**Background**

We run reception robots in office lobbies, hotels and exhibition halls, and our own technicians repair them. We need a wheeled humanoid reception robot that greets visitors, talks, gestures with its head and arms, and leads people to a room. We expect to need 600 a year.

**Goals**

- Stand 1,200 mm tall.
- Turn and nod the head. Point ahead at shoulder height, and at least 60° out to either side.
- Hold 0.2 kg in each hand with the arm level.
- Lead visitors at 0.6 m/s or more, also up 1:12 ramps.
- Work eight hours on a charge at an average of 45 W, on our 24 V system.
- Turn round on the spot within an 800 mm circle, arms down.

**Constraints**

- At most 500 mm wide and 600 mm long with the arms down, and at most 40 kg, so that two people can lift it.
- Indoor use on smooth, dry floors.
- It must charge unattended at our docks. These have two contacts 120 mm apart, 100 mm above the floor, and give 2 A at up to 29.4 V. A full charge may take ten hours.
- It must stop by itself before any step down of 50 mm or more.
- Visitors will touch it. Gaps that close between moving parts must leave 25 mm for a finger (ISO 13854).
- Staff standing behind it must be able to stop all driven motion with one control.
- No cable may show or be within reach outside.
- One technician must be able to change the battery within ten minutes, with hand tools and the robot standing.

The designer's answer:

## What the floor and the visitors ask

I design for 35 kg, or 343 N. A 1:12 ramp pulls back with 343/12 = 29 N, and rolling drag at 2% adds 7 N. The two driven wheels must therefore push 36 N together. An arm held level with 0.2 kg in the hand sets the joint torques. Eight hours at 45 W take 360 Wh.

## Driven wheels that stay on the floor

| Layout | Result |
|---|---|
| Driven wheels at the tail, castors in front | The toes swing round the tail: a circle of about 930 mm, over the 800 allowed |
| Driven wheels in the middle, fixed, between four castors | At the foot of a 1:12 ramp the castors lift the axle 7 to 8 mm, and the wheels lose the floor |
| Driven wheels in the middle, sprung | Turns in about 660 mm and keeps its grip. Chosen |

Each 140 mm hub motor hangs in a milled block on two 12 mm posts, and can drop 12 mm. Four springs press with (86 − 57.4) × 0.57 = 16 N each. With the wheel units' own weight, about 63 N, the driven wheels carry 128 N. At the foot of a ramp each spring still gives 12 N, so a floor with friction 0.5 holds (48 + 63) × 0.5 = 55 N against the 36 needed.

Four infrared sensors look 23° down at the floor. They switch at 350 mm, which is a step of (350 + 10) × sin 23° − 100 = 41 mm. The front pair sees an edge about 258 mm before a castor reaches it. The brakes could give 2 × 2.5/0.07 = 71 N, but a floor with friction 0.5 holds only 128 × 0.5 = 64 N. From 0.7 m/s the robot then stops in about 205 mm on the level, including 0.1 s of reaction.

## A metal skeleton that the shells hang on

Shells that carry load would save a frame, but changing a scratched one would disturb the bearings and drives. I use a steel chassis, four pillars, a deck, two welded 30 × 2 mm leg tubes and a bent aluminium chest frame. Shells only screw on. The base covers form two shoes that hide the wheels, and the legs are fixed.

## Getting leads through a turning shoulder

A servo that carries the arm directly has torque enough, but no hole for cables. So the pitch servo sits in the chest and turns a hollow spindle through a 34:20 gear pair. Three leads pass its 12 mm bore. The 130° range takes 221° of the servo's single-turn encoder. A dowel on the pinion meets a screw in the gear case at 102° forward, as at 150° a bent forearm could strike the head. At the stop the forearm's middle is still 245 mm from the neck's axis. Less 44 mm for half the forearm and 172 mm for the turned, nodding head, 29 mm remain. Backward only the controller keeps the arm to 30°; the stop there comes at 91°, and the arm meets no other part on the way. The two 6804 bearings stand 46 mm apart and see up to about 100 N with the arm out to the side. The head pans on a shorter spindle of the same kind.

| Axis | Needs, N m | Rated, N m |
|---|---|---|
| Wheel, ramp | 36 × 0.07/2 = 1.3 | 2.5 |
| Shoulder pitch | 2.6 | 3.2 × 1.7 × 0.95 = 5.2 |
| Shoulder roll | (0.85 × 0.22 + 0.2 × 0.392) × 9.81 = 2.6 | 3.2 |
| Elbow | (0.55 × 0.12 + 0.2 × 0.215) × 9.81 = 1.1 | 1.5 |
| Wrist | 0.4 × 9.81 × 0.0375 = 0.15 | 1.5 |
| Head pan | no weight to lift | 2.4 |
| Head tilt, centre 64 mm above and 30 mm ahead of the axis | 1.4 × 9.81 × (0.064 × sin 15° + 0.03) = 0.6 | 1.5 |

Link masses and centres are estimates. At the roll servo's 8 N m stall, each of the fork's two dowels carries 8/0.014 = 570 N, or 116 MPa in shear, and presses on the fork's 3 mm aluminium with 570/(2.5 × 3) = 76 MPa, against a yield of about 190 MPa. Forks run on an idler bearing opposite the servo. At the wrist a plain bush takes the tilting load of a handshake.

## Processes for 600 robots a year

| Pieces | Material | Process and what it asks |
|---|---|---|
| Head, trunk, limb and lower pedestal shells; small trim | ABS | Injection moulded. Halves draw fore and aft, most with 2° of lean at the rim and walls of 2.5 to 3 mm |
| Shoe cover, heel cover, upper pedestal | ABS | Vacuum formed: large, open, 2.6 mm walls. Openings are routed and drilled |
| Scanner window | PC | Vacuum formed, trimmed to a band |
| Visor, chest and toe windows; stripe, emblem lens | PC; acrylic | Injection moulded |
| Crown window | acrylic | Laser cut |
| Hands, cover lugs | ABS | Printed; curled fingers would lock in a simple mould |
| Soles, bumpers, ankle band | rubber | Compression moulded |
| Chassis, deck, spring plates, strap, drop brackets | steel S235 | Laser cut, bent where needed, zinc plated |
| Legs | steel S235 | Sawn tube with laser-cut flanges and lug, welded |
| Chest and head frames, cradles, forks, wrist plates | aluminium 5052-H32 | Laser cut, bent where needed, anodised |
| Hip plate | aluminium 6061-T6 | Laser cut |
| Arm bars; frame ties | aluminium 6063-T6; 6061-T6 | Sawn from section, tapped |
| Housings, wrist hubs; gear cases, wheel blocks | aluminium 6061-T6 | Turned; milled |
| Spindles; gears, pinions | steel C45 | Turned and ground; hobbed |
| Guide posts; pillars, tier posts | shaft steel; 11SMnPb30 | Turned ends, tapped |
| Wrist bushes; dock contacts | acetal; brass | Turned |
| Springs; five circuit boards | spring steel; FR4 | Coiled; placed and soldered |

## Power, leads and bought parts

The battery is 24 V, 18 Ah: 432 Wh, as 15 Ah would hold just the 360 Wh needed and leave no reserve for ageing. Its 42 cells, 18650 of 3 Ah, stand 6 by 7 on 111 × 130 mm and are 65 mm high, so they fit the case of 124 × 176 × 76 mm under the strap, with room for the protection board. Ten servos draw 16 A at 12 V at their rating and 42 A all stalled, so a 50 A converter feeds them, each through its own fuse. Power climbs the left leg and most signals the right. The stop button on the back drops two relays, which cut both wheel drive and servos, and the wheel brakes close. I also buy the hub motors, castors, laser scanner, rangers, cameras, display and computer. The robot talks through two 3 W loudspeakers and hears with four microphones; whether that is enough in a full hall is to be tested.

## Building it, and opening it again

The chassis is built first, with posts, wheel units, battery and boards. Covers, deck, legs and chest frame follow, then the shoulder and neck drives. Arm and head leads are threaded out through the spindles, small end first. Trunk shells, arms and head come next, and the lower pedestal goes on last because it comes off first.

To change the battery, remove two screws and draw off the back half of the lower pedestal. Two more free the heel cover, which lifts off its pegs. Both covers' leads part at plugs under the deck. The last two hold the battery strap.

## Verdict on each target

| Target | Verdict |
|---|---|
| Height 1,200 mm | Met: 1,140 + 60 = 1,200 at the top of the camera hood |
| 500 × 600 mm | Met: 498 over the shoulders, about 521 long; 591 long with the longer base below |
| 40 kg | 35 kg estimated; to be tested on a scale |
| 800 mm circle | Met: about 660 |
| 0.6 m/s | Met: 570°/s on a 70 mm radius is 0.7 m/s |
| 1:12 ramp | Torque and grip suffice on paper; to be tested |
| Turn and nod the head | Met: ±60° and ±15° |
| Pointing | Met: 100° forward and up, 75° sideways |
| 0.2 kg in each hand | Rated torque suffices on estimated masses; to be tested. The fingers are fixed, so the load must hang from them |
| Eight hours | To be tested: the pack holds 432 Wh for the 360 needed, and is replaced once a sixth of that is lost |
| Dock, ten hours | Contacts met, at ±60 mm and 100 mm high. 18 Ah/2 A = 9 h, plus the final taper. The computer must sleep meanwhile, as its 10 W would make that 18/(2 − 10/24) = 11.4 h. So must the scanner and the other sensors, whose two 5 V supplies can take as much again; to be tested |
| 50 mm step | To be tested: a step of 41 mm is seen, and on the level the robot stops in time. Down a 1:12 ramp at full speed it would need about 315 mm, more than the 258. The controller must therefore hold it to 0.6 m/s down the ramps marked in its map, where it stops in 0.6²/(2 × (64 − 29)/35) + 0.06 = 0.24 m. That leaves 18 mm on an assumed friction of 0.5; if braking on a real ramp takes longer, the front sensors must look further ahead. Backing at 0.2 m/s it needs about 30 mm on the level and 40 mm down such a ramp, of the 171 mm that the rear pair gives |
| 25 mm finger gaps | **Missed**: 11.5 mm under the chin and about 12 mm at the root of a fully bent elbow and 4 mm deeper in, at the fork's screw heads. Behind a straight elbow 25 mm remain. The shoulders stand 204 mm from the middle, which leaves 25 mm between a hanging upper arm and the panel on the ribs and about 41 mm between a hanging hand and the thigh; 22 mm further in, 3 and 19 mm would remain. The trunk must move down by 14 mm on shorter legs under a longer neck, and the forearm's shell must start 13 mm further from the elbow and its fork 21 mm |
| One stop control | Cuts all drives; to be tested |
| No cables outside | **Missed** at the elbow: the wrist's lead crosses the open gap behind the joint, where it can be seen and touched. A soft cover must hide it and still leave the 25 mm |
| Battery in ten minutes | Six screws; to be tested |

Of these weak spots I accept only the last two:

- **Pushes.** With the centre of mass estimated 6.5 mm ahead of the axle, a push from the front at 900 mm rocks the robot at (343 × 0.1415 − 128 × 0.135)/0.9 = 35 N. A longer base would help, and there is room for it: with the rear castors and heel 70 mm further back it takes (343 × 0.2115 − 128 × 0.205)/0.9 = 51 N. From the side (343 − 128) × 0.111/0.9 = 27 N still rock it, so a push test all round must show whether it needs castors further apart or low ballast too, and the springs' travel on ramps must be worked out again.
- **Arms after a stop.** Only the wheels have brakes, so a raised arm can sink when the stop cuts power. Shoulders and elbows need brakes that close without power, but slip when a trapped hand pushes. Still open are their room in the shoulder ball and upper arm, and their weight on the roll servo.
- **Forearm and head.** The 29 mm at the shoulder's pitch stop hold only while the controller keeps the elbow within its 90°. The elbow needs a stop of its own, to be worked out with its new fork.
- **Upper pedestal.** It is one piece round both legs, so changing it means lifting off the trunk.
- **Water.** The covers have no seals.

The model that follows doesn't have the changes that are still called for here. All of them hold up its release.

design.py (build123d, millimetres) builds the pieces and their assembly, and ends with product, the parts list, where each made piece names the folder of its shop programs. Part 1 of 5:

FILE: design.py
"""Wheeled humanoid reception robot: moulded ABS shells on a steel chassis, with ten bus servos and two sprung hub motors."""

import contextlib
import functools
import math
from collections import defaultdict

from build123d import *


FRONT, BACK = -1, 1
LEFT, RIGHT = 1, -1  # the robot's own left is +x
SIDES = (LEFT, RIGHT)
SIDE_NAME = {LEFT: "left", RIGHT: "right"}

# ---- Axes
WHEEL_D, WHEEL_W, TRACK = 140, 44, 330
AXLE_Z = WHEEL_D / 2
SHOULDER_X, SHOULDER_Z = 204, 884  # a hanging arm leaves 25 for a finger beside the ribs, ISO 13854
UPPER_ARM = 177  # shoulder to elbow
FOREARM = 141  # elbow to the hand's seat
TILT_Z = 996
LEG_X = 68

# ---- Mouldings
WALL, LIMB_WALL = 3, 2.5
SEAM = 0.3  # each half stops this short of the parting plane
LEAN = 0.035  # draft of a half shell at its rim, 2 degrees
RUN_ON = 3  # a half's loft runs this far past the parting plane
INLAY, BOND, INLAY_GAP = 1.5, 0.05, 0.3  # depth of a rebate, glue line under an inlay, gap round it
LIP_H = 2  # lap joint between two halves
BOSS_D, PILOT_D, PILOT_DEPTH = 6, 2.4, 20  # for 2.9 thread-forming screws
WELL_D, WELL_FLOOR, WELL_WALL = 7, 2, 1.8  # screw wells in the back shells
BOSS_DRAFT, HEM_DRAFT, GROIN_DRAFT = 0.012, 0.025, 0.03
SHUT_DRAFT = 0.055  # 3 degrees, on openings where the halves of a mould shut on each other
CORNER_R = 1  # inside corners of the small mouldings, and roots; the shells' corners have half their wall
TIP_R, SLIT_R = 0.5, 0.3  # blunt the edge where a rim, or a slit or window, crosses a wall aslant
GATE_FLAT = 0.4  # an inlay's edge is set back so far at its gate, so that the vestige clears the rebate
CLEAR = {2.5: 2.9, 3: 3.4, 4: 4.5, 5: 5.5, 6: 6.6}  # clearance holes, ISO 273 medium
RANGER_D, RANGER_PITCH, RANGER_PLAY = 16, 26, 0.2  # transducers of an ultrasonic ranging module

# ---- Base covers. Rows: z, half width, depth to the front, depth to the back, fullness
SHOES = ((22, 199, 296, 232, 4.2, 68), (60, 198, 292, 229, 4.2, 68), (88, 196, 281, 223, 4.1, 66), (122, 191, 256, 210, 3.9, 54),
         (150, 184, 222, 190, 3.7, 36), (175, 173, 188, 164, 3.5, 18), (194, 158, 159, 139, 3.3, 8), (205, 145, 141, 121, 3.2, 4))  # last: notch between the toes
NOTCH_W, ARCH_OUT, ARCH_L, ARCH_TOP = 64, 9, 95, 178  # the valley between the shoes; the bulge over each wheel
SHOE_WALL, SHOE_RIM, SHOE_TOP = 2.6, 36, SHOES[-1][0]
TONGUE = ((-234, SHOES[0][0]), (-233, SHOE_RIM), (-214, 110), (-180, 174))  # y and z of the flat floor between the shoes
TONGUE_W, TONGUE_LEDGE = 160, (-140, 184)  # a ledge runs back from its upper edge
SHOE_OPENING = (206, 186, 12)  # under the pedestal
SHOE_SEAM = 0.6  # shoes and heel each stop this short of the wheels' axis
SHOE_LUG, SHOE_LUG_Y, SHOE_LUG_PITCH, SHOE_LUG_EDGE, SHOE_LUG_BOND = (64, 10), {FRONT: -192, BACK: 208}, 44, 7, 0.2  # width and height
SHOE_PEG, SHOE_PEG_PLAY = (8, 5), 0.6
SOLE_Z, SOLE_WALL, SOLE_LIP = 20, 5.5, 6
TOE_WINDOW = ((34, 98), (46, 117), (80, 121), (122, 122), (165, 119), (194, 109), (204, 88), (184, 68), (122, 61), (64, 68))
TOE_TURN = 18  # the window is drawn from the mould this far outward
TOE_RANGER, INSTEP_RANGER = (125, 85), (117, 165)
TOE_POCKET, TOE_WINDOW_T, TOE_RANGER_OUT = (54, 25, 0.7), 2, 1  # the oval round a pair of transducers, and its depth
TOE_PORT_PLAY = 0.8  # round a transducer in the window; the cover behind it holds the ranger
BUMPER_Z = (45, 55)
INNER_BUMPER, OUTER_BUMPER = ((57, -200), (101, -200), (101, -320), (57, -320)), ((142, -320), (142, -150), (260, -150), (260, -320))
DOCK_X, DOCK_Z = 60, 100
LOWER_TIER = ((128, 174, 144, 124, 3.2), (165, 183, 145, 130, 3.2), (200, 188, 146, 135, 3.2), (226, 190, 153, 138, 3.2),
              (243, 189.3, 162, 139, 3.3), (246, 189, 163, 139, 3.3), (249, 188.6, 162.6, 139, 3.3), (275, 184, 158, 137, 3.3), (303, 180, 151, 132, 3.3), (312, 178, 148, 130, 3.3))  # a crease runs round its front
LOWER_TIER_TOP, BAND_H = 305, 13
TIER_HEM = ((171, 150), (171, 188), (198, 151))  # the front half is cut away so at its sides, and draws off level over the shoes
TIER_OPENING = (224, 132, 12)  # in the floor of the scanner slot
UPPER_TIER = ((296, 179.5, 144.5, 127.5, 3.3), (316, 177, 141, 125, 3.3), (342, 170, 135, 118, 3.3), (378, 158, 123, 103, 3.4), (408, 144, 107, 84, 3.5), (419, 135, 96, 72, 3.6))
VALLEY_W, VALLEY_DEPTH, VALLEY_Z = 34, 7, 335  # between the shins: it begins at this height and deepens toward the top
TIER_WALL, TIER_EDGE_R, UPPER_TIER_RIM, UPPER_TIER_TOP = 2.6, 4, 317, UPPER_TIER[-1][0]
SLOT_WINDOW_Z, SLOT_WINDOW_T, SLOT_WINDOW_BOND = (306, 325), 1.2, 0.15
SCANNER_Y, SCANNER_D = -98, 76
DIP_DEPTH, DIP_Y = 9, -152  # in the lower tier's edge, in front of the scanner
DIP_OPENING = (68, 294, 2)  # behind the dip the slot's floor ends in a land
PANEL, PANEL_Z, PANEL_T, SWITCH_X, SOCKET_X, RELEASE_X = (116, 38), 232, 2.5, 0, -38, 38  # main switch, charging socket and brake release

# ---- Legs and trunk
LEG_HOLE, LEG_HOLE_R = 68, 10  # passes a leg's flange
KNEE_WELL = ((19, -86), (100, -84), (130, -52), (130, 28), (100, 58), (19, 62))
WELL_T, CHEEK_X, CHEEK_W, CHEEK_R, CHEEK_H = 2.5, 47, 11, 30, 29
CHEEK_SLOPE, KNEE_CAP_D, KNEE_CAP_H, KNEE_CAP_Z = 89, 22, 2.5, CHEEK_H / 2
KNEE_W, KNEE_L, KNEE_H = 78, 80, 23
THIGH = ((426, 42, 47, 47, 3, 68), (440, 48, 51, 51, 3, 68), (456, 53, 54, 53, 2.9, 69), (490, 55, 58, 55, 2.7, 72),
         (520, 54, 61, 56, 2.6, 72), (548, 50, 63, 57, 2.6, 71), (575, 46, 62, 57, 2.8, 67), (600, 42, 58, 55, 3, 64))  # last: x of the middle
THIGH_HEM = ((-62, 470), (-50, 455), (-38, 442), (-20, 436), (0, 435))  # about the leg's axis
THIGH_SCREWS = ((LEG_X - 24, 478), (LEG_X + 24, 536))
GROIN = ((18, 537), (26, 551), (40, 570), (54, 582), (72, 588), (125, 592))
GROIN_GAP = 0.8
PELVIS = ((528, 100, 38, 38, 2.8), (545, 104, 54, 52, 2.8), (570, 108, 68, 62, 2.9), (592, 109, 76, 66, 2.9), (606, 105, 79, 67, 2.9),
          (622, 97, 78, 66, 2.8), (640, 85, 74, 64, 2.6), (646, 80, 72, 62, 2.6))
WAIST_Z = 640
TRUNK_LAP_Z = 655  # the lap of the side seams starts above the waist
BELT, BELT_Z, BELT_OUT, BELT_PORT_D, BELT_PORT_PITCH = (98, 30), 610, 2, 10, 27
APRON, APRON_OUT = ((13, 546), (42, 600)), 1  # the raised field under the belt: its lower and upper corner
HIP_VENTS, HIP_VENT_Z = (74, 81, 88), 608
CHEST = ((632, 82, 72, 62, 2.6), (660, 82, 74, 62, 2.6), (684, 84, 78, 63, 2.6), (717, 101, 82, 67, 2.7), (748, 122, 86, 74, 2.8), (778, 138, 89, 81, 2.9),
         (830, 142, 95, 88, 3.1), (862, 135, 97, 88, 3.4), (892, 127, 93, 83, 3.5), (918, 120, 80, 72, 3.4), (942, 112, 56, 52, 3.2))
CHEST_TOP, CHEST_PITCH, NECK_HOLE_D = 935, {FRONT: 12, BACK: 5}, 66
SADDLE_Z, SADDLE_X, SADDLE_R, SADDLE_FALL = 923, 76, 90, 0.02  # the top dips between the shoulders: the chin stays 11.5 or more above it at every pan and tilt
BREAST_OUT, BREAST_Z = 9, 752  # the V-shaped breastplate: how far it stands out, and its lowest point
STRIPE, STRIPE_W = ((0, 805), (20, 806), (39, 814), (62, 834), (93, 864), (109, 876)), 8  # it ends a little short of the flanks
SMILE, SMILE_W = ((-41, 793), (0, 785), (41, 793)), 26
EMBLEM_Z, EMBLEM, EMBLEM_EARS, EMBLEM_LENS, LENS_GAP = 862, (82, 68), (109, 33), (44, 36), 0.15
BELLY = ((58, 726), (0, 736), (67, 685), (41, 661), (0, 652))  # top corner, top middle, side corner, lower curve, bottom
BELLY_FRAME_W, BELLY_RANGER_Z = 5, 687
CHEST_RANGER, CHEST_RANGER_TURN = (100, 840), 40
FLANK = (((-2, 929), (-32, 927)), ((-32, 927), (-50, 895), (-54, 865)), ((-54, 865), (-73, 829), (-81, 800), (-83, 777), (-80, 762), (-72, 743)),
         ((-72, 743), (-52, 767), (-2, 794)), ((-2, 794), (-2, 818), (-2, 841)))  # runs of y, z
FLANK_TURN = 55  # the panel is drawn from the mould this far outward
COLLAR_D, COLLAR_X = 80, 165.5  # its outer end
STOP_Z = 842

# ---- Arms, about the shoulder's centre
BALL_R, BALL_NECK_R, BALL_NECK_X, BALL_WALL = 45, 41, -37.5, 2.8
BALL_SLOT, ROLL_RANGE, PITCH_RANGE = 24, 75, (-30, 100)
SHUTTER_R, SHUTTER_T, SHUTTER_W = BALL_R - BALL_WALL - 0.7, 2, 32  # closes the slot from inside
SHUTTER_GAP, SHUTTER_TOP = 1, 5  # its inner end beside the servo, its outer end above the axis: both stay under the ball's wall at every roll
BALL_SCREWS, BALL_SCREW_Y = ((14, 25), (-21, -20)), -13  # their wells reach across the seam
UPPER_ARM_ROWS = ((-181, 33, 15, 28, 4.6), (-167, 33.5, 15.5, 29, 4.6), (-157, 34, 15.5, 30, 4.6), (-146, 34.5, 17.5, 31, 4), (-132, 35, 21, 32, 3.3),
                  (-95, 35, 30, 33, 2.8), (-62, 35, 33, 33, 2.8), (-50, 32.5, 31, 31, 2.8), (-42, 28, 27, 27, 2.8))
UPPER_ARM_TOP, ARM_PAD, ARM_PAD_Z = -47, (30, 70), -104
UPPER_ARM_SCREWS = (-66, -112)
FOREARM_ROWS = ((-366, 41.5, 42, 42, 2), (-325, 43, 43, 43, 2), (-295, 43.5, 42, 42, 2.1), (-255, 42, 36, 38, 2.4), (-222, 38.5, 24.5, 34, 2.8),
                (-208, 36.5, 19, 32, 3), (-197, 35, 15, 30, 3.2), (-187, 34, 12, 29, 3.2), (-173, 33, 10, 28, 3))
CUFF = ((-48, -321), (-20, -336), (0, -345), (22, -354), (48, -360))
FOREARM_PAD = ((-20, -212), (-20, -300), (-10, -326), (12, -341), (34, -344), (34, -212))
FOREARM_SCREWS = (-220, -238)
PAD_OUT = 0.8
ELBOW_RANGE = 90
UPPER_HEM = ((0, 3), (12, 6), (22, 15.5), (30, 24.5), (35, 26.5), (42, 27.5))  # in front: x, and distance from the elbow
FOREARM_HEM = ((0, 28.5), (20, 28.7), (42, 29.5))  # lowered, so that the fully bent crook is a V of 55 degrees, 12 wide at its root, which pushes a finger out
BACK_HEM = ((0, 13.5), (13, 15), (24, 21.5), (42, 29.5))  # a straight arm leaves 25 for a finger, ISO 13854
ELBOW_BAND = (36.4, 2)  # width, and how far it runs on above the axis
ELBOW_R, ELBOW_CUP_R, ELBOW_CUP_X, ELBOW_CAP_H = 15.8, 22.5, 38, 4
HAND = ((-392, 26, 31), (-380, 32, 35), (-360, 37, 37.5), (-345, 37.5, 37.5), (-320, 37.5, 37.5))  # z, half width, half depth
FINGER = ((15, -385, 25), (14, -402, 23), (8, -417, 17), (-2, -425, 11), (-8, -426, 7))  # x, z, thickness
THUMB = ((-20, -380, 22), (-25, -395, 19), (-25, -408, 14), (-21, -417, 8))
FINGER_W, FINGER_PITCH, THUMB_Y, HAND_WALL = 14, 15, -16, 2

# ---- Head. Rows: y, half width, depth below HEAD_Z, height above it, fullness
HEAD_Z, HEAD_SEAM = 1060, -62
FACE = ((-111, 107, 69, 76, 3.8), (-102, 119, 84, 88, 3.6), (-93, 127.5, 97, 98, 3.3), (-82, 134.5, 105, 106, 3.1), (-70, 138, 109, 111, 3), (-57, 139.5, 110, 112.5, 3))
SKULL = ((-67, 139.3, 109.8, 112.3, 3), (-20, 138, 108.5, 111, 3), (20, 135, 106.5, 109, 3), (55, 126, 99, 101, 2.9), (85, 104, 83, 84, 2.7), (104, 72, 55, 57, 2.5), (112, 42, 31, 33, 2.3))
HOOD_Z, HOOD_FRONT = 1140, ((-72, 68, 58), (-55, 71.5, 61.5))  # y, half width, height
HOOD_BACK = ((-67, 70.2, 20, 60.2, 2), (-20, 68, 19, 57, 2), (20, 60, 18, 46, 2), (62, 44, 17, 16, 2))
CROWN_WINDOW, CROWN_SILL, CAMERA_Z = (60, 50), 1172, 1181
VISOR, VISOR_Z, VISOR_Y, VISOR_R, VISOR_T = (114, 71, 4), 1064, -112, 700, 2.5  # half width, half height, fullness; crown; radius
MIC_X, MIC_Z, MIC_PORT_D = (-52.5, -17.5, 17.5, 52.5), 1128, 1.5  # sound ports above the display
LIGHT_SENSOR_D = 3  # between the ports
EAR_D, EAR_X, EAR_CAP_D, EAR_CAP_H = (110, 94), 147, 84, 5
NECK_R, NECK_TOP, NECK_SKIRT = 68, 965, 2  # the skirt goes this far down into the trunk
NAPE = (12, 15)  # from this y back the bowl's rim rises by so much, and stays inside the head when it looks down
PAN_RANGE, TILT_RANGE = 60, 15  # to each side

# ---- Chassis, all
BEND_R = {2: 2, 3: 4, 4: 4}  # inside radius for each sheet thickness
CHASSIS_Z, CHASSIS_T = 70, 5
CHASSIS_TOP = CHASSIS_Z + CHASSIS_T
CHASSIS_CHAMFER, MOUTH_CHAMFER = 0.5, 0.3  # round both faces; on the holes that lie open underneath
CHASSIS = ((40, -205), (78, -240), (112, -240), (132, -260), (175, -260), (196, -228), (196, -78), (139, -78), (139, -22), (70, -22), (70, 7), (92, 7), (92, 22),
           (139, 22), (139, 78), (170, 78), (154, 186), (110, 212), (40, 218))  # left half
CASTORS = ((154, -211), (-154, -211), (112, 158), (-112, 158))  # as far out as they can swivel inside the soles
DROP_SENSORS = ((160, -218, -76), (-160, -218, -104), (127, 172, 50), (-127, 172, 130))  # x, y, heading: each looks at the floor outside the tracks of all wheels
DROP_SENSOR, DROP_PITCH, DROP_EYE, DROP_SLANT, DROP_Z = (31, 11, 20), 25.4, 5, 67, 25  # on the chassis; it sees the floor 236 ahead of its middle
DROP_BRACKET, DROP_BRACKET_T, DROP_FOOT = (30, 22, 40), 2, (16, 16)  # width, reach and height; pitch and reach of the foot's screws
DROP_PORT_D, DROP_PORT_REACH = 17, (8, 72)  # the beam's way through a cover, which lies between these distances from the sensor's middle
POST_X, POST_Y, POST_D = 123, 38, 12
POST_SPIGOT, TOMMY_D, TOMMY_Z, WASHER_D, WASHER_T = (9, 4), 4, 24, 17, 3  # in reamed holes; a cross hole, this far from the top, holds a post while it is tightened
BLOCK_T, BLOCK_W, BLOCK_Z, STEM_W, STEM_Z = 30, 110, (87, 139), 36, 52  # the wheel can drop 12; the foot of a 1:12 ramp takes 7
BUSH_D, BUSH_L, BUSH_OUT = 21, 57, 7  # LM12LUU; its end centres the spring
BUSH_SEAT = BUSH_D + 0.1  # for retaining compound, which cures with the block on its posts
AXLE_D, AXLE_FLAT, AXLE_THREAD = 16, 7, 12
SPRING_D, SPRING_WIRE, SPRING_FREE, SPRING_COILS = 26, 1.6, 86, 8  # 16 N each, 12 at the foot of a ramp: the castors keep 62% of the weight, and stay down in a braked stop
SPRING_PLATE_T, SHOE_SCREW_Y = 6, 19
POST_TOP = SHOE_TOP - SHOE_WALL - SPRING_PLATE_T
SPRING_L = POST_TOP - BLOCK_Z[1]
LONG_STANDOFF_L = 50  # as a bump stop, and under a motor lead's clip
MOTOR_LEAD_D, MOTOR_LEAD_X, CLIP_Y, CLIP_REACH, CLIP_T = 5, 72, -38, 9, 1
BATTERY, BATTERY_Y = (124, 176, 76), 30
BATTERY_PLUG, BATTERY_PLUG_H = (42, 42), 8  # on its top, with the fuse opposite: both lie behind the lower tier's back
STRAP_T, STRAP_W, STRAP_LIP, STRAP_SCREW_X, STRAP_PLAY = 2, 40, 20, 76, 1
BATTERY_PAD = (100, 36, 3)  # foam, squeezed by a third
STRAP_H = BATTERY[2] + 2 * BATTERY_PAD[2] / 3
DRIVER, DRIVER_Y, DRIVER_PITCH, EAR_T = (150, 97, 31), -124, (140, 60), 3
CONVERTER, CONVERTER_Y, CONVERTER_PITCH, TERMINAL_W = (100, 74, 39), 160, 110, 10
BASE_BOARD, BASE_BOARD_AT, BOARD_T, BOARD_EDGE, STANDOFF_L, STUD_L = (76, 96), (120, -140), 1.6, 4, 8, 4
DOCK_D, DOCK_H, DOCK_STUD, DOCK_CHAMFER, DOCK_RELIEF = 16, 3, 13, 1.5, (3.8, 1.6)
PILLAR_D, PILLAR_AT, POST_THREAD = 16, (88, 76), (6, 14)  # thread: size and depth
DECK_Z, DECK_T, DECK_X, DECK_Y, DECK_NOSE = 275, 4, 127, (-126, 100), (60, -130)
DECK_TOP = DECK_Z + DECK_T
DECK_TAB_W, DECK_TAB_Z, DECK_TAB_X = 30, 256, {FRONT: 112, BACK: 58}
DECK_ARM, DECK_ARM_W, DECK_ARM_GRIP = (178.1, -14, 232), 20, 3.3  # a side tab's face and hole; the tier's leaning wall between standoff and screw head
SCANNER_PITCH, SCANNER_H, SCANNER_LEAD_Y = 38, 39, -38
COVER_PLUG, COVER_PLUG_PITCH, COVER_PLUG_EAR, COVER_PLUGS = (28, 14, 10), 24, 2, {"panel": 72, "dock": 36}  # under the deck: the leads of the two rear covers part here
TIER_POST_D, TIER_POST_Y, TIER_POST_THREAD = 10, 54, (4, 9)

# ---- Legs and chest frame, all
LEG_D, LEG_WALL, LEG_IN, FLANGE_W, FLANGE_T, FLANGE_PITCH = 30, 2, 4, 64, 6, 50
LUG_T, LUG_W = 3, 62
HIP_Z, HIP_T, CABLE_WAY_D = 590, 6, 22
LEG_L = HIP_Z - DECK_TOP - 2 * (FLANGE_T - LEG_IN)
FRAME_T, FRAME_X, FRAME_Y, FRAME_TOP = 3, 58, (-50, 43), 917  # outside faces
FRAME_Z = HIP_Z + HIP_T
FOOT_X, FOOT_Y, FOOT_W, FOOT_SCREW_X = 77, 23, 18, 67
TIE_L, TIE_W, TIE_Y, TIE_SCREW, TIE_THREAD = 20, 12, -35, 13, (4, 8)  # the blocks that tie the frame's top to its sides
DRIVER_HOLE_D = 9  # in the web, for the screwdriver
CHEST_SCREWS = {FRONT: ((42, 664), (-42, 664), (73, 911), (-73, 911)), BACK: ((24, 662), (-24, 662), (38, 892), (-38, 892))}
PELVIS_SCREWS = {FRONT: ((42, 631), (-42, 631)), BACK: ((24, 618), (-24, 618))}
HUB_BOARD, HUB_BOARD_Z = (92, 54), 706
SERVO_BOARD, SERVO_BOARD_Z = (92, 56), 776
COMPUTER, COMPUTER_Z = (92, 70), 776
COMPUTER_PLUGS, ANGLE_PLUG = {"display": -25.5, "audio": -8.5, "depth camera": 8.5, "hub": 25.5}, (15, 13, 24)  # right-angle plugs, under the stop button
LIGHT_BOARD, LIGHT_BOARD_Y, LIGHT_SCREW_X = (72, 36), -88, 31
DEPTH_CAMERA, DEPTH_CAMERA_Y, DEPTH_CAMERA_Z, DEPTH_SCREW_X = (90, 22, 12), -76, 787, 52

# ---- Spindle joints: shoulder pitch and head pan, all. Along the axis, 0 is the frame's outer face
MODULE, GEAR_TEETH, PINION_TEETH, BACKLASH = 1.5, 34, 20, 0.1  # a shoulder's range is 221 degrees of its servo's single-turn encoder
GEAR_CENTRES = MODULE * (GEAR_TEETH + PINION_TEETH) / 2
GEAR_W, GEAR_HUB = 10, 2
PINION_HUB_D, PINION_HUB, PINION_STUB, PINION_SINK, PINION_SINK_D, PINION_HOLE_D = 25.5, 6, 7, 3.5, 5, 35  # lengths from the servo's disc
PINION_BEARING, STUB_HOLE_D = (8, 10.6, 16, 5), 13  # 688
STOP_PIN, STOP_PIN_Z, STOP_PIN_R, STOP_SCREW = (4, 16), 3.25, 16.3, 4  # a dowel in the pinion's hub meets a screw in the case, past each end of the range; a shoulder's front end is the close one
CASE_W, CASE_END, CASE_T, CASE_H, CASE_THREAD = 48, 74, 5, 27, 8  # gear cases: width, far end, plate, tower and blind threads
CASE_STEP, CASE_SCREW = {"Shoulder": 28, "Neck": 58}, (50, 18)  # where the tower begins; two more screws in the neck's plate
SPIGOT_L = FRAME_T + CASE_T
SPINDLE_D, SPINDLE_BORE, SPINDLE_HEAD_D, SPINDLE_HEAD, SPINDLE_TAIL = 20, 12, 30, 10, 4
BEARING, RING_D = (20, 23.8, 32, 7), 23.5  # 6804: bore, inner ring, outside, width; the shoulder that bears on the inner ring
SEAT_PLAY = 0.02  # a sliding seat's clearance comes off the shaft
SEAT_GRIP, IDLER_GRIP = 0.02, 0.01  # N7: a seat in aluminium is this much under its outer ring
SHAFT_GRIP, STUB_GRIP = 0.01, 0.005  # k5: a spindle and a pinion's stub are this much over their inner rings
PIN_GRIP = 0.03  # a dowel's hole is reamed this much under it
END_THREAD, HEAD_THREAD = (2.5, 5.5), (3, 7)  # in the housing's end and the spindle's head
GROOVE_D, GROOVE_W, CIRCLIP_T = 19, 1.3, 1.2  # DIN 471 20 x 1.2
KEY_W, KEY_L, KEY_DEPTH, KEY_HUB_DEPTH = 4, 10, 2.5, 1.8  # DIN 6885 A; small for the thin spindle wall
HOUSING_D, HOUSING_BORE, SPIGOT_D, HOUSING_FLANGE_D, HOUSING_FLANGE_T, HOUSING_PCD, HOUSING_END_PCD = 42, 29, 38, 56, 4, 49, 37
SHOULDER_HOUSING_L, NECK_HOUSING_L = 45, 25
GEAR_Z = -SPIGOT_L - GEAR_HUB - GEAR_W  # the gear's inner face
KEY_Z = GEAR_Z + (GEAR_W + GEAR_HUB) / 2
LEAD_IN = 0.5

# ---- Servos and links, all. In a servo's frame z is the output axis and x runs along the case
SERVO_X, SERVO_W, SERVO_H, SERVO_HOLES_X, SERVO_HOLE_Y, SERVO_TAP = (-10, 30), 20, 36, (21, 27), 7.5, 8
SERVO_SOCKET, SERVO_SOCKETS = (5, 10, 4), (15, 24)  # two keyed bus sockets in the +y side
DISC_D, DISC_H, DISC_PCD = 19, 4, 14
DISC_PIN, DISC_PIN_IN, DISC_PILOT = (2.5, 8), 3.5, 1.5  # dowels carry a disc's torque; their depth in it; depth of the recess that centres a hub on it
DISC_PIN_SEAT = DISC_PIN[0] - SEAT_GRIP
BIG_SERVO_W, BIG_SERVO_H = 30, 44
PITCH_SERVO_X, PITCH_EAR_X, PITCH_EAR_Y, PITCH_SOCKETS = (-12, 53), (22, 46), 19.5, (-34, -20)
ROLL_SERVO_X, ROLL_HOLES_X, ROLL_HOLE_Y, ROLL_SOCKETS = (-15, 43), (22, 32), 10, (17, 26)
ROLL_TILT = 28  # the roll servo's case leans up, out of the shutter's way
ROLL_CRADLE_T, ROLL_CRADLE_W, ROLL_CRADLE_END, ROLL_CRADLE_TOP = 4, 34, 16, 28
ROLL_CRADLE_L = SHOULDER_X - FRAME_X - SHOULDER_HOUSING_L - SPINDLE_HEAD - ROLL_CRADLE_T
IDLER, IDLER_BOSS = (5, 7.6, 13, 4), 3.5  # 695
LINK_W, CRADLE_T, CRADLE_L, CRADLE_END, FORK_T, FORK_L = 24, 2, 42, 13.5, 3, 23
FORK_SPAN = SERVO_H + 2 * DISC_H
BAR_W, BAR_WAY, BAR_PITCH, BAR_TAP = 22, (10, 16), 15, 9  # a servo's plug passes down the way
SPACER_L, WRIST_PLATE_T = 6, 3
WRIST_PLATE = ((-30, 6), (9, 27), (17, 25), (31, 10))  # one half
HUB_D, HUB_BORE, HUB_L, HUB_FLOOR, HUB_SCREW_Z, HUB_SOCKET_WALL = 28, 20, 18, 3, 12, 4
JOURNAL_L, HUB_COLLAR, HUB_PLAY = 18, (33, 2), 0.1  # the hub runs on above the hand, in a bush
WRIST_BUSH_D, WRIST_FLANGE, WRIST_PCD, WRIST_END_PLAY = 37, (57, 5), 48, 0.2
WRIST_Z = -UPPER_ARM - FOREARM
WRIST_DISC_Z = WRIST_Z + JOURNAL_L
WRIST_PLATE_Z = WRIST_DISC_Z + DISC_H + SERVO_H + SPACER_L
WRIST_FLANGE_Z = LONG_STANDOFF_L - (WRIST_PLATE_Z - WRIST_DISC_Z)  # from the disc
BAR_TOP = -FORK_L - FORK_T  # from the joint above it
UPPER_BAR_L = UPPER_ARM + BAR_TOP - CRADLE_L - CRADLE_T
FORE_BAR_L = BAR_TOP - UPPER_ARM - WRIST_PLATE_Z - WRIST_PLATE_T

# ---- Inside the head, all
HEAD_FRAME_T, HEAD_FRAME_W, HEAD_FRAME_Y, HEAD_FRAME_Z = 3, 80, (-88, 45), TILT_Z + FORK_L + FORK_T
FACE_SCREWS = ((102, 1044), (-102, 1044), (102, 1088), (-102, 1088))
SKULL_SCREWS = ((32, 1044), (-32, 1044), (32, 1100), (-32, 1100))
DISPLAY, DISPLAY_PITCH, DISPLAY_SCREW_Z = (184, 112, 8), (150, 44), 1066
AUDIO_BOARD, AUDIO_Z, AUDIO_PITCH = (72, 32), 1072, 62
MIC_STRIP, MIC_Y, MIC_SCREW_X, MIC_CAPSULE, MIC_TUBE_D = (120, 12), -97, 35, (6, 3), 2
CAMERA_LENS_D, DISPLAY_LEAD_Y = 8, -27
DISPLAY_DRIVER, DISPLAY_PLUG = (40, 14, 7), (10.5, 5.5, 16)  # the box on the display's back; the slim moulding of its lead's plug, which passes the spindle's bore
USB_C = (8.25, 2.4, 6.5)  # the plug's shell, USB Type-C

# ---- Where the plugs stand on the boards, all
POWER_PLUGS = {"battery": (10, 39), "wheels": (8, -26), "servos": (20.5, -26), "socket": (-28, 32), "dock": (-28, 21), "panel": (-29, 10), "trunk": (-29, 1), "brakes": (-30, -9),
               "motion": (-22, -33)}
MOTION_PLUGS = {"left toe": (28, -32), "left instep": (28, -22), "left front drop": (28, -12), "left rear drop": (28, -2), "driver": (28, 8), "scanner": (28, 18), "link": (28, 28),
                "right toe": (-28, -32), "right instep": (-28, -22), "right front drop": (-28, -12), "right rear drop": (-28, -2), "power": (-18, 41)}
SERVO_PLUGS = {"supply": (0, 0), "hub": (-40, 0), "head tilt": (0, 21.5), "head pan": (0, -21.5)} | {
    f"{name} {axis}": (side * x, y) for side, name in SIDE_NAME.items() for axis, x, y in (("elbow", 14, 21.5), ("wrist", 28, 21.5), ("roll", 14, -21.5), ("pitch", 28, -21.5))}
HUB_PLUGS = {"servos": (-30, 19), "trunk": (-11, -20), "link": (2, -20), "belt": (14, -20), "belly": (28, -20),
             "computer": (17, 20), "stop": (30, 20), "left chest": (37, 9), "right chest": (37, 1), "light": (38, -8)}
LIGHT_PLUG = (0, -13)

# ---- Bought parts
PITCH = {2.5: 0.45, 3: 0.5, 4: 0.7, 5: 0.8, 6: 1, 12: 1, 16: 2, 22: 1.5}
CORE = {2.5: 2.05, 3: 2.5, 4: 3.3, 5: 4.2, 6: 5}  # tap drills
HEADS = {"ISO4762": {2.5: (4.5, 2.5), 3: (5.5, 3), 4: (7, 4), 5: (8.5, 5), 6: (10, 6)}, "ISO7380": {2.5: (4.7, 1.4), 3: (5.7, 1.65), 4: (7.6, 2.2), 5: (9.5, 2.75)},
         "TAPPING": {2.9: (5.5, 2.4)}}
KEY_AF = {2.5: 1.5, 2.9: 2, 3: 2, 4: 2.5, 5: 3, 6: 5}
CASTOR_D, CASTOR_W, CASTOR_PLATE, CASTOR_T, CASTOR_PITCH, CASTOR_TRAIL, CASTOR_HUB, CASTOR_RACE = 50, 20, 60, 2, 48, 23, 25, (40, 8)
STOP_D, STOP_TRAVEL, STOP_DEEP = 22, 5, 47
ROCKER_CUT, ROCKER_TILT = (28.7, 22), 8
SOCKET_D = 12
RELEASE_D, RELEASE_TRAVEL, RELEASE_DEEP = 16, 2.5, 33
SPEAKER_W, SPEAKER_CUT, SPEAKER_DEEP = 40, 37, 30
SMALL_BUSH, LARGE_BUSH = (14, 12.5, 2, 15.5, 0.6), (CABLE_WAY_D, 18, 6, 24.5, 1.5)  # hole, bore, length, flange and its height
NUT_H = 4.7  # M5
RANGER_L, RANGER_BOARD = 12, (45, 20)
SERVO_TORQUE, BIG_SERVO_TORQUE, MESH_YIELD = (1.5, 4.5), (3.2, 8), 0.95  # N m, rated and peak
BUS_D = 3.4  # a servo lead: three twisted silicone cores of 0.5 mm2
LEAD_PITCH = 3.7  # of servo leads that lie side by side
SUPPLY_D, XT60_PITCH = 5.2, 7.2  # a silicone core of 6 mm2
BEND_RADIUS = 3.6  # of a cable, in diameters
ROLL_LEAD_R, ROLL_LEAD_BOW = 19, (110, 24)  # leads pass between the roll servo's end and the fork; their free bow begins and ends at these angles from the hanging arm
SHOE_LOOP_X, SHOE_LOOP_Y, SHOE_LOOP_Z = {LEFT: (-50, -30), RIGHT: (-140, -120)}, -100, {"toe": 150, "instep": 146}  # slack of the shoe cover's leads
CHEST_LOOP_X, CHEST_LOOP_Y, CHEST_LOOP_Z = {"left chest": 32, "light": 22, "belly": -22, "right chest": -32}, (-16, -38), 650  # slack of the chest's leads
BELLY_LOOP_Z = 618  # the lowest sensor's loop hangs deeper
CAMERA_LOOP_X, CAMERA_LOOP_Y, CAMERA_LOOP_Z = -20, (-38, -58), 705  # slack of the depth camera's lead
STOP_LOOP_X, STOP_LOOP_Z = (57, 81), 790  # slack of the stop button's lead, behind the frame


# ======================================================================== Lofted skins

def blend(rows, count):
    """Rows at even steps, on curves that pass through the given ones and never overshoot them."""
    steps = [math.hypot(b[0] - a[0], max(abs(v - u) for u, v in zip(a[1:4], b[1:4]))) for a, b in zip(rows, rows[1:])]
    rates = [[(v - u) / h for u, v in zip(a, b)] for a, b, h in zip(rows, rows[1:], steps)]
    slopes = [rates[0], *([2 * p * q / (p + q) if p * q > 0 else 0 for p, q in zip(a, b)] for a, b in zip(rates, rates[1:])), rates[-1]]
    out = []
    for i in range(count):
        s, k = i * sum(steps) / (count - 1), 0
        while k < len(steps) - 1 and s > steps[k]:
            s, k = s - steps[k], k + 1
        t, h = s / steps[k], steps[k]
        out.append([(1 + 2 * t) * (1 - t) ** 2 * a + t * (1 - t) ** 2 * h * p + t * t * (3 - 2 * t) * b + t * t * (t - 1) * h * q
                    for a, b, p, q in zip(rows[k], rows[k + 1], slopes[k], slopes[k + 1])])
    return out


def squircle(turn, fullness):
    """A point on the unit superellipse; fullness 2 is a circle, 4 nearly a square."""
    c, s = math.cos(turn), math.sin(turn)
    r = (abs(c) ** fullness + abs(s) ** fullness) ** (-1 / fullness)
    return r * c, r * s


def ramp(t):
    """A smooth step from 0 to 1."""
    t = min(max(t, 0), 1)
    return t * t * (3 - 2 * t)


def half_section(row, side, count=19):
    z, half, front, back, fullness, *middle = row
    points = []
    for k in range(count):
        u, v = squircle(math.pi * k / (count - 1), fullness)
        depth = ((front if side == FRONT else back) + RUN_ON) * v - RUN_ON
        points.append(Vector(sum(middle) + side * (half - LEAN * depth) * u, side * depth, z))
    return points


def front_section(row):
    return half_section(row, FRONT)


def back_section(row):
    return half_section(row, BACK)


def breast_section(row):
    """The front of the chest, with the breastplate raised out of it."""
    points = half_section(row, FRONT, 29)
    for p in points:
        edge = BREAST_Z + 110 * (abs(p.X) / 125) ** 2.4
        p.Y -= BREAST_OUT * ramp((p.Z - edge) / 24) * ramp((930 - p.Z) / 70) * ramp(-(p.Y + 30) / 55)
    return points


def round_section(row, count=32):
    z, half, front, back, fullness = row[:5]
    spots = [squircle(math.pi / 2 + 2 * math.pi * k / count, fullness) for k in range(count)]
    return [Vector(half * u, (back if v > 0 else front) * v, z) for u, v in spots]


def shoe_section(row):
    """Two toes with a valley between, wider in front than at the heel, and a bulge over each wheel."""
    points = round_section(row, 64)
    for p in points:
        arch = ARCH_OUT * ramp(1.6 * (1 - abs(p.Y) / ARCH_L)) * ramp((ARCH_TOP - p.Z) / 30)
        p.X = p.X * (1 - 0.00055 * p.Y + 1.2e-6 * p.Y ** 2) + math.copysign(arch, p.X)
        p.Y += row[5] * math.exp(-(p.X / NOTCH_W) ** 2) * (p.Y < 0)
    return points


def shin_section(row):
    points = round_section(row)
    for p in points:
        p.Y += VALLEY_DEPTH * ramp((p.Z - VALLEY_Z) / (UPPER_TIER_TOP - VALLEY_Z)) * math.exp(-(p.X / VALLEY_W) ** 2) * (p.Y < 0)
    return points


def head_section(row):
    return [Vector(-p.X, p.Z, HEAD_Z + p.Y) for p in round_section(row)]


def hood_section(row):
    return [Vector(-p.X, p.Z, HOOD_Z + p.Y) for p in round_section(row, 16)]


HALF = {FRONT: front_section, BACK: back_section}
OPEN_SECTIONS = (front_section, back_section, breast_section)


@functools.cache
def skin_points(rows, section, inset):
    """The sections' points, moved inward along the surface's normal; the two end sections move in as flat lids."""
    count = 25 if section is breast_section else 29 if rows == LOWER_TIER else 16
    grid = [section(row) for row in blend(rows, count)]
    along = Vector(0, 1, 0) if section in (head_section, hood_section) else Vector(0, 0, 1)
    last, out = len(grid[0]) - 1, []
    for i, ring in enumerate(grid):
        out.append([])
        for j, p in enumerate(ring):
            across = ring[min(j + 1, last)] - ring[max(j - 1, 0)] if section in OPEN_SECTIONS else ring[(j + 1) % (last + 1)] - ring[j - 1]
            normal = across.cross(grid[min(i + 1, count - 1)][j] - grid[max(i - 1, 0)][j]).normalized()
            if i in (0, count - 1):
                lid = along * (1 if i else -1)
                normal = (normal + lid) / (1 + normal.dot(lid))
            out[-1].append(p - normal * inset)
    return out


@functools.cache
def skin(rows, section, inset=0):
    """The solid inside a cover's outer surface, or inside that surface moved in by inset."""
    return lofted(skin_points(rows, section, inset), section in OPEN_SECTIONS)


def lofted(rings, halved):
    wires = []
    for ring in rings:
        if halved:
            wires.append(Wire([Edge.make_spline(ring, parameters=list(range(len(ring)))), Edge.make_line(ring[-1], ring[0])]))
        else:
            wires.append(Wire([Edge.make_spline(ring, periodic=True, parameters=list(range(len(ring) + 1)))]))
    return Solid.make_loft(wires)


def seat_on(body, x, z, side=FRONT, turn=0):
    """The plane that touches a skin at x, z, facing outward."""
    point, normal = max(body.find_intersection_points(Axis((x, 0, z), (0, side, 0))), key=lambda hit: side * hit[0].Y)
    normal = normal if side * normal.Y > 0 else -normal
    level = Vector(0, 0, 1).cross(normal).normalized()
    return Plane(point, level.rotate(Axis((0, 0, 0), normal), turn), normal)


# ======================================================================== Features of the mouldings

def outline(*parts):
    """A face in the XY plane. Each part is a run of points: two make a line, more a spline; straight lines close the gaps."""
    edges = []
    for run, after in zip(parts, parts[1:] + parts[:1]):
        if len(run) > 1:
            edges.append(Edge.make_spline([Vector(p) for p in run]) if len(run) > 2 else Edge.make_line(*run))
        if run[-1] != after[0]:
            edges.append(Edge.make_line(run[-1], after[0]))
    face = Face(Wire(edges))
    return face if face.normal_at().Z > 0 else -face


def both_sides(run):
    """A run of points from the middle outward, continued to the other side."""
    return tuple((-x, y) for x, y in run[:0:-1]) + tuple(run)


def prism(face, side=FRONT, start=0, length=330, rise=0):
    """A face drawn as seen from the front, pulled toward that side from start; with rise it climbs, which gives its underside draft."""
    return Solid.extrude(Plane.XZ.offset(-side * start) * face, (0, side * length, rise * length))


def side_prism(face, start, end):
    """A face drawn in y and z, pulled along x."""
    return Solid.extrude(Plane.YZ.offset(start) * face, (end - start, 0, 0))


def slab(side, z0, z1):
    """All that lies on one side of the seam, between two heights."""
    return Solid.make_box(600, 300, z1 - z0, Plane((-300, SEAM if side == BACK else -SEAM - 300, z0)))


def roof(z, side, pitch):
    """A top that falls away from the seam, so that it leaves the mould."""
    return Plane((0, 0, z), (1, 0, 0), (0, side * math.sin(math.radians(pitch)), math.cos(math.radians(pitch))))


def peg(x, y, z, side, d, length, draft=BOSS_DRAFT):
    """A drafted round post along y that starts at x, y, z and grows toward that side."""
    place = Plane((x, y, z), z_dir=(0, side, 0))
    return Solid.make_cone(d / 2, d / 2 + draft * length, length, place) if draft else Solid.make_cylinder(d / 2, length, place)


def bosses(spots, y):
    """Screw bosses that reach back from a front shell to y."""
    return [peg(x, y, z, FRONT, BOSS_D, 70) for x, z in spots]


def pilots(spots, y, room):
    """Their pilot holes, cored down to the wall."""
    return [peg(x, y, z, FRONT, PILOT_D, min(y - seat_on(room, x, z).origin.Y, PILOT_DEPTH), -0.01) for x, z in spots]


def well_walls(spots, y, d=WELL_D, wall=WELL_WALL):
    """Screw wells that reach forward from a back shell to y."""
    return [peg(x, y, z, BACK, d + 2 * wall, 90) for x, z in spots]


def wells(spots, y, screw=3, d=WELL_D):
    """Their bores, and the screw holes in their floors."""
    return [peg(x, y + WELL_FLOOR, z, BACK, d, 90).fuse(peg(x, y - 1, z, BACK, CLEAR[screw], WELL_FLOOR + 2, 0)) for x, z in spots]


def lap(rows, side, wall, z0, z1, ends=(0, -1), pad=0):
    """The lap joint along the seam: tongues to add to a front half, rebates to cut from a back half. A pad thickens the wall outward."""
    middle = (wall - pad) / 2
    near, far, height = (middle, wall - 0.1, LIP_H) if side == FRONT else (middle - 0.15, wall + 1, LIP_H + 2 * SEAM)
    strips = []
    for end in ends:
        runs = [[(ring[end].X, ring[end].Z) for ring in skin_points(rows, back_section, inset + LEAN * RUN_ON)] for inset in (near, far)]
        strips.append(prism(outline(runs[0], runs[1][::-1]), BACK, -2 * SEAM, height + 2 * SEAM) & Solid.make_box(600, 20, z1 - z0, Plane((-300, -10, z0))))
    return strips


def inlay(body, rows, section, out=0, depth=INLAY):
    """The layer of a skin that lies within body: from out above the surface to a glue line short of depth below it."""
    return (body & skin(rows, section, -out)) - skin(rows, section, depth - BOND)


def corners_at(sketch, *spots):
    return [sketch.vertices().sort_by_distance((*spot, 0))[0] for spot in spots]


def edges_on(part, *bodies):
    """The edges of a part's last feature that lie on the surfaces of all these bodies, in the part's own order."""
    last = set(part.edges(Select.LAST))
    edges = part.edges().filter_by(lambda edge: edge in last)
    for surface in (body.shell() for body in bodies):
        edges = edges.filter_by(lambda edge: all(surface.distance_to(edge @ u) < 0.01 for u in (0.3, 0.7)))
    return edges


def gate_flat(face, way=-1):
    """An inlay's outline, with a flat for the gate at its lowest place, or with way 1 at its highest."""
    box = face.bounding_box()
    return face.split(Plane((0, box.center().Y + way * (box.size.Y / 2 - GATE_FLAT), 0), z_dir=(0, -way, 0)))


def ranger_holes(seat):
    """Seats for the two transducers of a ranging module."""
    return [Solid.make_cylinder((RANGER_D + RANGER_PLAY) / 2, 22, Plane(seat.from_local_coords((side * RANGER_PITCH / 2, 0, -12)), z_dir=seat.z_dir)) for side in SIDES]


def notch(width, depth, radius, z0, z1, x=0):
    """An opening across the seam, with draft toward both halves."""
    half = ((width / 2, -depth / 2), (width / 2 + SHUT_DRAFT * depth / 2, 0), (width / 2, depth / 2))
    with BuildPart() as opening:
        with BuildSketch(Plane.XY.offset(z0)) as plan:
            Polygon(*[(x + u, v) for u, v in half], *[(x - u, -v) for u, v in half], align=None)
            fillet(plan.vertices().filter_by(lambda corner: abs(corner.Y) > 1), radius)
        extrude(amount=z1 - z0)
    return opening.part


def upright(width, depth, radius, z0, z1, x=0, y=0):
    """A rounded block that stands from z0 to z1."""
    with BuildPart() as block:
        with BuildSketch(Plane.XY.offset(z0)):
            with Locations((x, y)):
                RectangleRounded(width, depth, radius)
        extrude(amount=z1 - z0)
    return block.part


# ======================================================================== Base covers

def shoe_seats(spot):
    return [seat_on(skin(SHOES, shoe_section), side * spot[0], spot[1]) for side in SIDES]


def toe_seats():
    """Level, so that the rangers look along the floor."""
    return [Plane(seat.origin, seat.x_dir, (seat.z_dir.X, seat.z_dir.Y, 0)).offset(-0.3) for seat in shoe_seats(TOE_RANGER)]


def dock_seats():
    return [seat_on(skin(SHOES, shoe_section), side * DOCK_X, DOCK_Z, BACK) for side in SIDES]


def shoe_half(side):
    return Pos(0, side * (SHOE_SEAM - SEAM), 0) * slab(side, 0, SHOE_TOP + 5)


@functools.cache
def shoe_body(inset=0):
    """The shoes, with the tongue that fills the bottom of the valley between them."""
    foot, rim, middle, top = TONGUE
    with BuildPart() as body:
        with BuildSketch(Plane.YZ.offset(-TONGUE_W / 2)):
            with BuildLine():
                ThreePointArc(rim, middle, top)
                Polyline(top, TONGUE_LEDGE, (TONGUE_LEDGE[0], foot[1]), foot, rim)
            make_face()
            if inset:
                offset(amount=-inset, kind=Kind.INTERSECTION)
        extrude(amount=TONGUE_W, dir=(1, 0, 0))
        add(skin(SHOES, shoe_section, inset))
    return body.part

def make_shoe_cover(side):
    """Both shoes, over the boards, or the heel, over the battery. With its half of the lower tier off, a hex key reaches its two screws, and it lifts off its pegs."""
    with BuildPart() as cover:
        add(shoe_body())
        split(bisect_by=Plane.XY.offset(SHOE_RIM))
        add(shoe_body(SHOE_WALL), mode=Mode.SUBTRACT)
        with BuildSketch(Plane.XY.offset(SHOE_TOP)):
            RectangleRounded(*SHOE_OPENING)
            with GridLocations(2 * POST_X, 2 * SHOE_SCREW_Y, 2, 2):
                Circle(CLEAR[4] / 2)
            with GridLocations(2 * POST_X, 2 * POST_Y, 2, 2):
                Circle(WASHER_D / 2 + 1)  # clears the guide posts' washers
        extrude(amount=-2 * SHOE_WALL, mode=Mode.SUBTRACT)
        add(shoe_half(side), mode=Mode.INTERSECT)
        add([Solid.make_cylinder(DROP_PORT_D / 2, DROP_PORT_REACH[1], beam) for beam in drop_beams(side)], mode=Mode.SUBTRACT)
        if side == FRONT:
            add([hole for seat in toe_seats() + shoe_seats(INSTEP_RANGER) for hole in ranger_holes(seat)], mode=Mode.SUBTRACT)
        else:
            add([Solid.make_cylinder(CLEAR[5] / 2, 10, seat.offset(-7)) for seat in dock_seats()], mode=Mode.SUBTRACT)
    return cover.part


def shoe_pegs(side):
    return [(hand * SHOE_LUG_PITCH / 2, SHOE_LUG_Y[side]) for hand in SIDES]


def make_shoe_lug(side):
    """Glued low inside a cover; its pegs drop into the chassis, so that a kick goes into the steel."""
    with BuildPart() as lug:
        with BuildSketch(Plane.XY.offset(CHASSIS_TOP)):
            with Locations((0, SHOE_LUG_Y[side] + side * (SHOE_LUG[0] / 2 - SHOE_LUG_EDGE))):
                RectangleRounded(SHOE_LUG[0], SHOE_LUG[0], 4)
        extrude(amount=SHOE_LUG[1])
        add(shoe_body(SHOE_WALL + SHOE_LUG_BOND), mode=Mode.INTERSECT)
        with BuildSketch(Plane.XY.offset(CHASSIS_TOP)):
            with Locations(*shoe_pegs(side)):
                Circle(SHOE_PEG[0] / 2)
        extrude(amount=-SHOE_PEG[1])
        chamfer(lug.edges().group_by(Axis.Z)[0], 1)
    return lug.part


def sole_outline(inset):
    """The shoe cover's rim, moved inward."""
    lower, upper = skin_points(SHOES, shoe_section, 0)[:2]
    rim = [a + (b - a) * ((SHOE_RIM - a.Z) / (b.Z - a.Z)) for a, b in zip(lower, upper)]
    points = [p + Vector(0, 0, 1).cross(rim[(k + 1) % len(rim)] - rim[k - 1]).normalized() * inset - Vector(0, 0, SHOE_RIM) for k, p in enumerate(rim)]
    with BuildSketch() as plan:
        add(Face(Wire([Edge.make_spline(points, periodic=True, parameters=list(range(len(points) + 1)))])))
        with Locations((0, TONGUE[1][0] + inset)):
            Rectangle(TONGUE_W, TONGUE_W, align=(Align.CENTER, Align.MIN))
    return plan.face()


def make_sole(side):
    """A rubber edge under the shoes or the heel, with a lip that goes up inside their rim."""
    with BuildPart() as sole:
        extrude(Pos(0, 0, SOLE_Z) * sole_outline(0.8), SHOE_RIM - SOLE_Z, dir=(0, 0, 1))
        extrude(Pos(0, 0, SHOE_RIM) * sole_outline(SHOE_WALL + 0.7), SOLE_LIP, dir=(0, 0, 1))
        extrude(sole_outline(SOLE_WALL + 0.8), SHOE_RIM + 2 * SOLE_LIP, dir=(0, 0, 1), mode=Mode.SUBTRACT)
        add(shoe_half(side), mode=Mode.INTERSECT)
    return sole.part


def toe_place(side):
    """From a toe window's own frame, in which it leaves its mould along -y, to the robot's."""
    return Rot(0, 0, side * TOE_TURN)


@functools.cache
def toe_window():
    seat, halfway = toe_seats()[0], skin(SHOES, shoe_section, (TOE_POCKET[2] - TOE_WINDOW_T) / 2)

    def along_pull(points):
        spots = [point.rotate(Axis.Z, -TOE_TURN) for point in points]
        return toe_place(LEFT) * prism(Face(Wire([Edge.make_spline([Vector(p.X, p.Z) for p in spots], periodic=True)])), start=150)

    def port(side):
        rim = [seat.from_local_coords((side * RANGER_PITCH / 2 + x, y)) for x, y in ring_of(RANGER_D + TOE_PORT_PLAY, 12, 90)]
        return along_pull([min((hit for hit, _ in halfway.find_intersection_points(Axis(p, seat.z_dir))), key=lambda hit: hit.Y) for p in rim])

    edge = along_pull([seat_on(skin(SHOES, shoe_section), x, z).origin for x, z in TOE_WINDOW])
    middle = (toe_place(LEFT).inverse() * seat.offset(TOE_WINDOW_T).location).position
    with BuildSketch() as oval:
        with Locations((middle.X, middle.Z)):
            SlotOverall(*TOE_POCKET[:2])
    with BuildPart() as window:
        add(inlay(edge, SHOES, shoe_section, TOE_WINDOW_T, 0))
        fillet(edges_on(window, edge, skin(SHOES, shoe_section, -BOND)), SLIT_R)
        add(toe_place(LEFT) * prism(oval.face(), start=150) - skin(SHOES, shoe_section, TOE_POCKET[2] - TOE_WINDOW_T), mode=Mode.SUBTRACT)
        add([port(side) for side in SIDES], mode=Mode.SUBTRACT)
    return window.part


def make_toe_window(side):
    """Black, but clear to infrared: a drop sensor looks through it."""
    with BuildPart() as window:
        add(toe_place(LEFT).inverse() * toe_window())
    return handed(window.part, side)


def handed(part, side):
    """A piece drawn for the left, or its mirror image for the right."""
    return part if side == LEFT else mirror(part, Plane.YZ)


@functools.cache
def bumper(plan):
    with BuildPart() as strip:
        with BuildSketch(Plane.XY.offset(BUMPER_Z[0])):
            Polygon(*plan, align=None)
        extrude(amount=BUMPER_Z[1] - BUMPER_Z[0], dir=(0, 0, 1))
        add(skin(SHOES, shoe_section, -2), mode=Mode.INTERSECT)
        add(skin(SHOES, shoe_section, -BOND), mode=Mode.SUBTRACT)
    return strip.part


def make_bumper(plan, side):
    """A rubber strip under a toe window."""
    return handed(bumper(plan), side)


def deck_tabs(side):
    return [(s * DECK_TAB_X[side], DECK_TAB_Z) for s in SIDES]


def deck_arms():
    """The outer faces of the deck's side tabs, where a standoff reaches to the lower tier's wall."""
    return [Plane((side * DECK_ARM[0], *DECK_ARM[1:]), (0, 0, 1), (side, 0, 0)) for side in SIDES]


def tier_opening():
    """Room for the legs, the tier posts and the scanner in the floor of the slot."""
    heights, scanner = (LOWER_TIER_TOP - 12, LOWER_TIER_TOP + 12), (SCANNER_D + 3, 2 * (SCANNER_D / 2 + 2 - SCANNER_Y), SCANNER_D / 2)
    return notch(*TIER_OPENING, *heights) + [notch(*size, *heights).split(Plane.XZ) for size in (scanner, DIP_OPENING)]


def scanner_dip():
    """The dip in front of the scanner; it falls toward the front, as the mould's halves shut on each other along it."""
    with BuildSketch() as dip:
        with Locations((0, LOWER_TIER_TOP + SHUT_DRAFT * (SCANNER_Y - DIP_Y))):
            Ellipse(SCANNER_D / 2 + 1, DIP_DEPTH)
    return prism(dip.face(), FRONT, -SCANNER_Y, 80, -SHUT_DRAFT)


def panel_y():
    """The flat pad for the main switch, the charging socket and the brake release."""
    return math.ceil(seat_on(skin(LOWER_TIER, back_section), 0, PANEL_Z, BACK).origin.Y + 0.3)


def shoe_clearance(side):
    with BuildPart() as room:
        add(skin(SHOES, shoe_section, -0.8))
        if side == FRONT:
            add([prism(outline(*[((hand * x, z),) for x, z in TIER_HEM]), start=-10, length=120) for hand in SIDES])
    return room.part


def make_lower_tier(side, fitted=True):
    """Half of the pedestal's lower tier: it follows the shoe cover below, and its top is the floor of the scanner slot.

    Each half draws off the finished robot after two screws from outside: the back's lie in wells, the front's at its sides, and two hollow pegs carry it in the deck's tabs."""
    inside, pegs_end = skin(LOWER_TIER, HALF[side], WALL), DECK_Y[0] + DECK_T + 2
    with BuildPart() as room:
        add(inside)
        split(bisect_by=roof(LOWER_TIER_TOP - WALL, side, 1), keep=Keep.BOTTOM)
        fillet(room.faces().sort_by(Axis.Z)[-1].edges().sort_by(SortBy.LENGTH)[-1], WALL / 2)
        add(bosses(deck_tabs(side), pegs_end) if side == FRONT else well_walls(deck_tabs(side), DECK_Y[1]), mode=Mode.SUBTRACT)
    with BuildPart() as tier:
        add(skin(LOWER_TIER, HALF[side]))
        add(slab(side, LOWER_TIER[0][0] + 5, LOWER_TIER_TOP + 5), mode=Mode.INTERSECT)
        split(bisect_by=roof(LOWER_TIER_TOP, side, 1), keep=Keep.BOTTOM)
        if fitted:
            add(shoe_clearance(side), mode=Mode.SUBTRACT)
        if side == BACK:
            with BuildSketch(Plane.XZ.offset(-panel_y())):
                with Locations((0, PANEL_Z)):
                    RectangleRounded(*PANEL, 6)
            extrude(amount=2 * WALL)
        add(room.part, mode=Mode.SUBTRACT)
        add(tier_opening(), mode=Mode.SUBTRACT)
        if side == FRONT:
            add(scanner_dip(), mode=Mode.SUBTRACT)
            add(pilots(deck_tabs(side), pegs_end, inside), mode=Mode.SUBTRACT)
            if fitted:
                add([Solid.make_cylinder(CLEAR[3] / 2, 2 * STANDOFF_L, seat) for seat in deck_arms()], mode=Mode.SUBTRACT)
            add(lap(LOWER_TIER, side, WALL, 182, LOWER_TIER_TOP - 6))
        else:
            with BuildSketch(Plane.XZ.offset(PANEL_T - panel_y())):  # flat behind the pad, for the switch's clips and the nuts
                with Locations((0, PANEL_Z)):
                    RectangleRounded(PANEL[0] - 2 * WALL, PANEL[1] - 2 * WALL, 4)
            extrude(amount=6, mode=Mode.SUBTRACT)
            with BuildSketch(Plane.XZ.offset(-panel_y())):
                with Locations((SWITCH_X, PANEL_Z)):
                    Rectangle(*ROCKER_CUT)
                with Locations((SOCKET_X, PANEL_Z)):
                    Circle(SOCKET_D / 2 + 0.1)
                with Locations((RELEASE_X, PANEL_Z)):
                    Circle(RELEASE_D / 2 + 0.1)
            extrude(amount=6, mode=Mode.SUBTRACT)
            add(wells(deck_tabs(side), DECK_Y[1]) + lap(LOWER_TIER, side, WALL, 181, LOWER_TIER_TOP - 5), mode=Mode.SUBTRACT)
    return tier.part


def make_ankle_band():
    """A rubber band over the joint between the shoes and the pedestal."""
    with BuildPart() as band:
        add(skin(LOWER_TIER, front_section, -2))
        add(Solid.make_box(600, 200, 100, Plane((-300, -255, 140))), mode=Mode.INTERSECT)
        add(Pos(0, 0, BAND_H) * skin(SHOES, shoe_section, -0.5), mode=Mode.INTERSECT)
        add(skin(SHOES, shoe_section, -0.5), mode=Mode.SUBTRACT)
        add(skin(LOWER_TIER, front_section, -BOND), mode=Mode.SUBTRACT)
    return band.part


def tier_posts():
    return [(side * LEG_X, end * TIER_POST_Y) for side in SIDES for end in (FRONT, BACK)]


def make_upper_tier():
    """The top of the pedestal, vacuum formed."""
    with BuildPart() as tier:
        add(skin(UPPER_TIER, shin_section))
        fillet(tier.edges().sort_by(Axis.Z)[-1], TIER_EDGE_R)
        split(bisect_by=Plane.XY.offset(UPPER_TIER_RIM))
        add(skin(UPPER_TIER, shin_section, TIER_WALL), mode=Mode.SUBTRACT)
        with BuildSketch(Plane.XY.offset(UPPER_TIER_TOP)):
            with Locations((LEG_X, 0), (-LEG_X, 0)):
                RectangleRounded(LEG_HOLE, LEG_HOLE, LEG_HOLE_R)
            with Locations(*tier_posts()):
                Circle(CLEAR[4] / 2)
        extrude(amount=-2 * TIER_WALL, mode=Mode.SUBTRACT)
    return tier.part


def make_scanner_window():
    """A smoked band that hangs inside the upper tier's rim and closes the scanner's slot."""
    with BuildPart() as band:
        with BuildSketch(Plane.XY.offset(SLOT_WINDOW_Z[0])):
            Rectangle(250, 500, align=(Align.MIN, Align.CENTER))
        extrude(amount=SLOT_WINDOW_Z[1] - SLOT_WINDOW_Z[0])
        add(skin(UPPER_TIER, shin_section, TIER_WALL + SLOT_WINDOW_BOND + SLOT_WINDOW_T), mode=Mode.SUBTRACT)
        add(skin(UPPER_TIER, shin_section, TIER_WALL + SLOT_WINDOW_BOND), mode=Mode.INTERSECT)
        mirror(about=Plane.YZ)
    return band.part
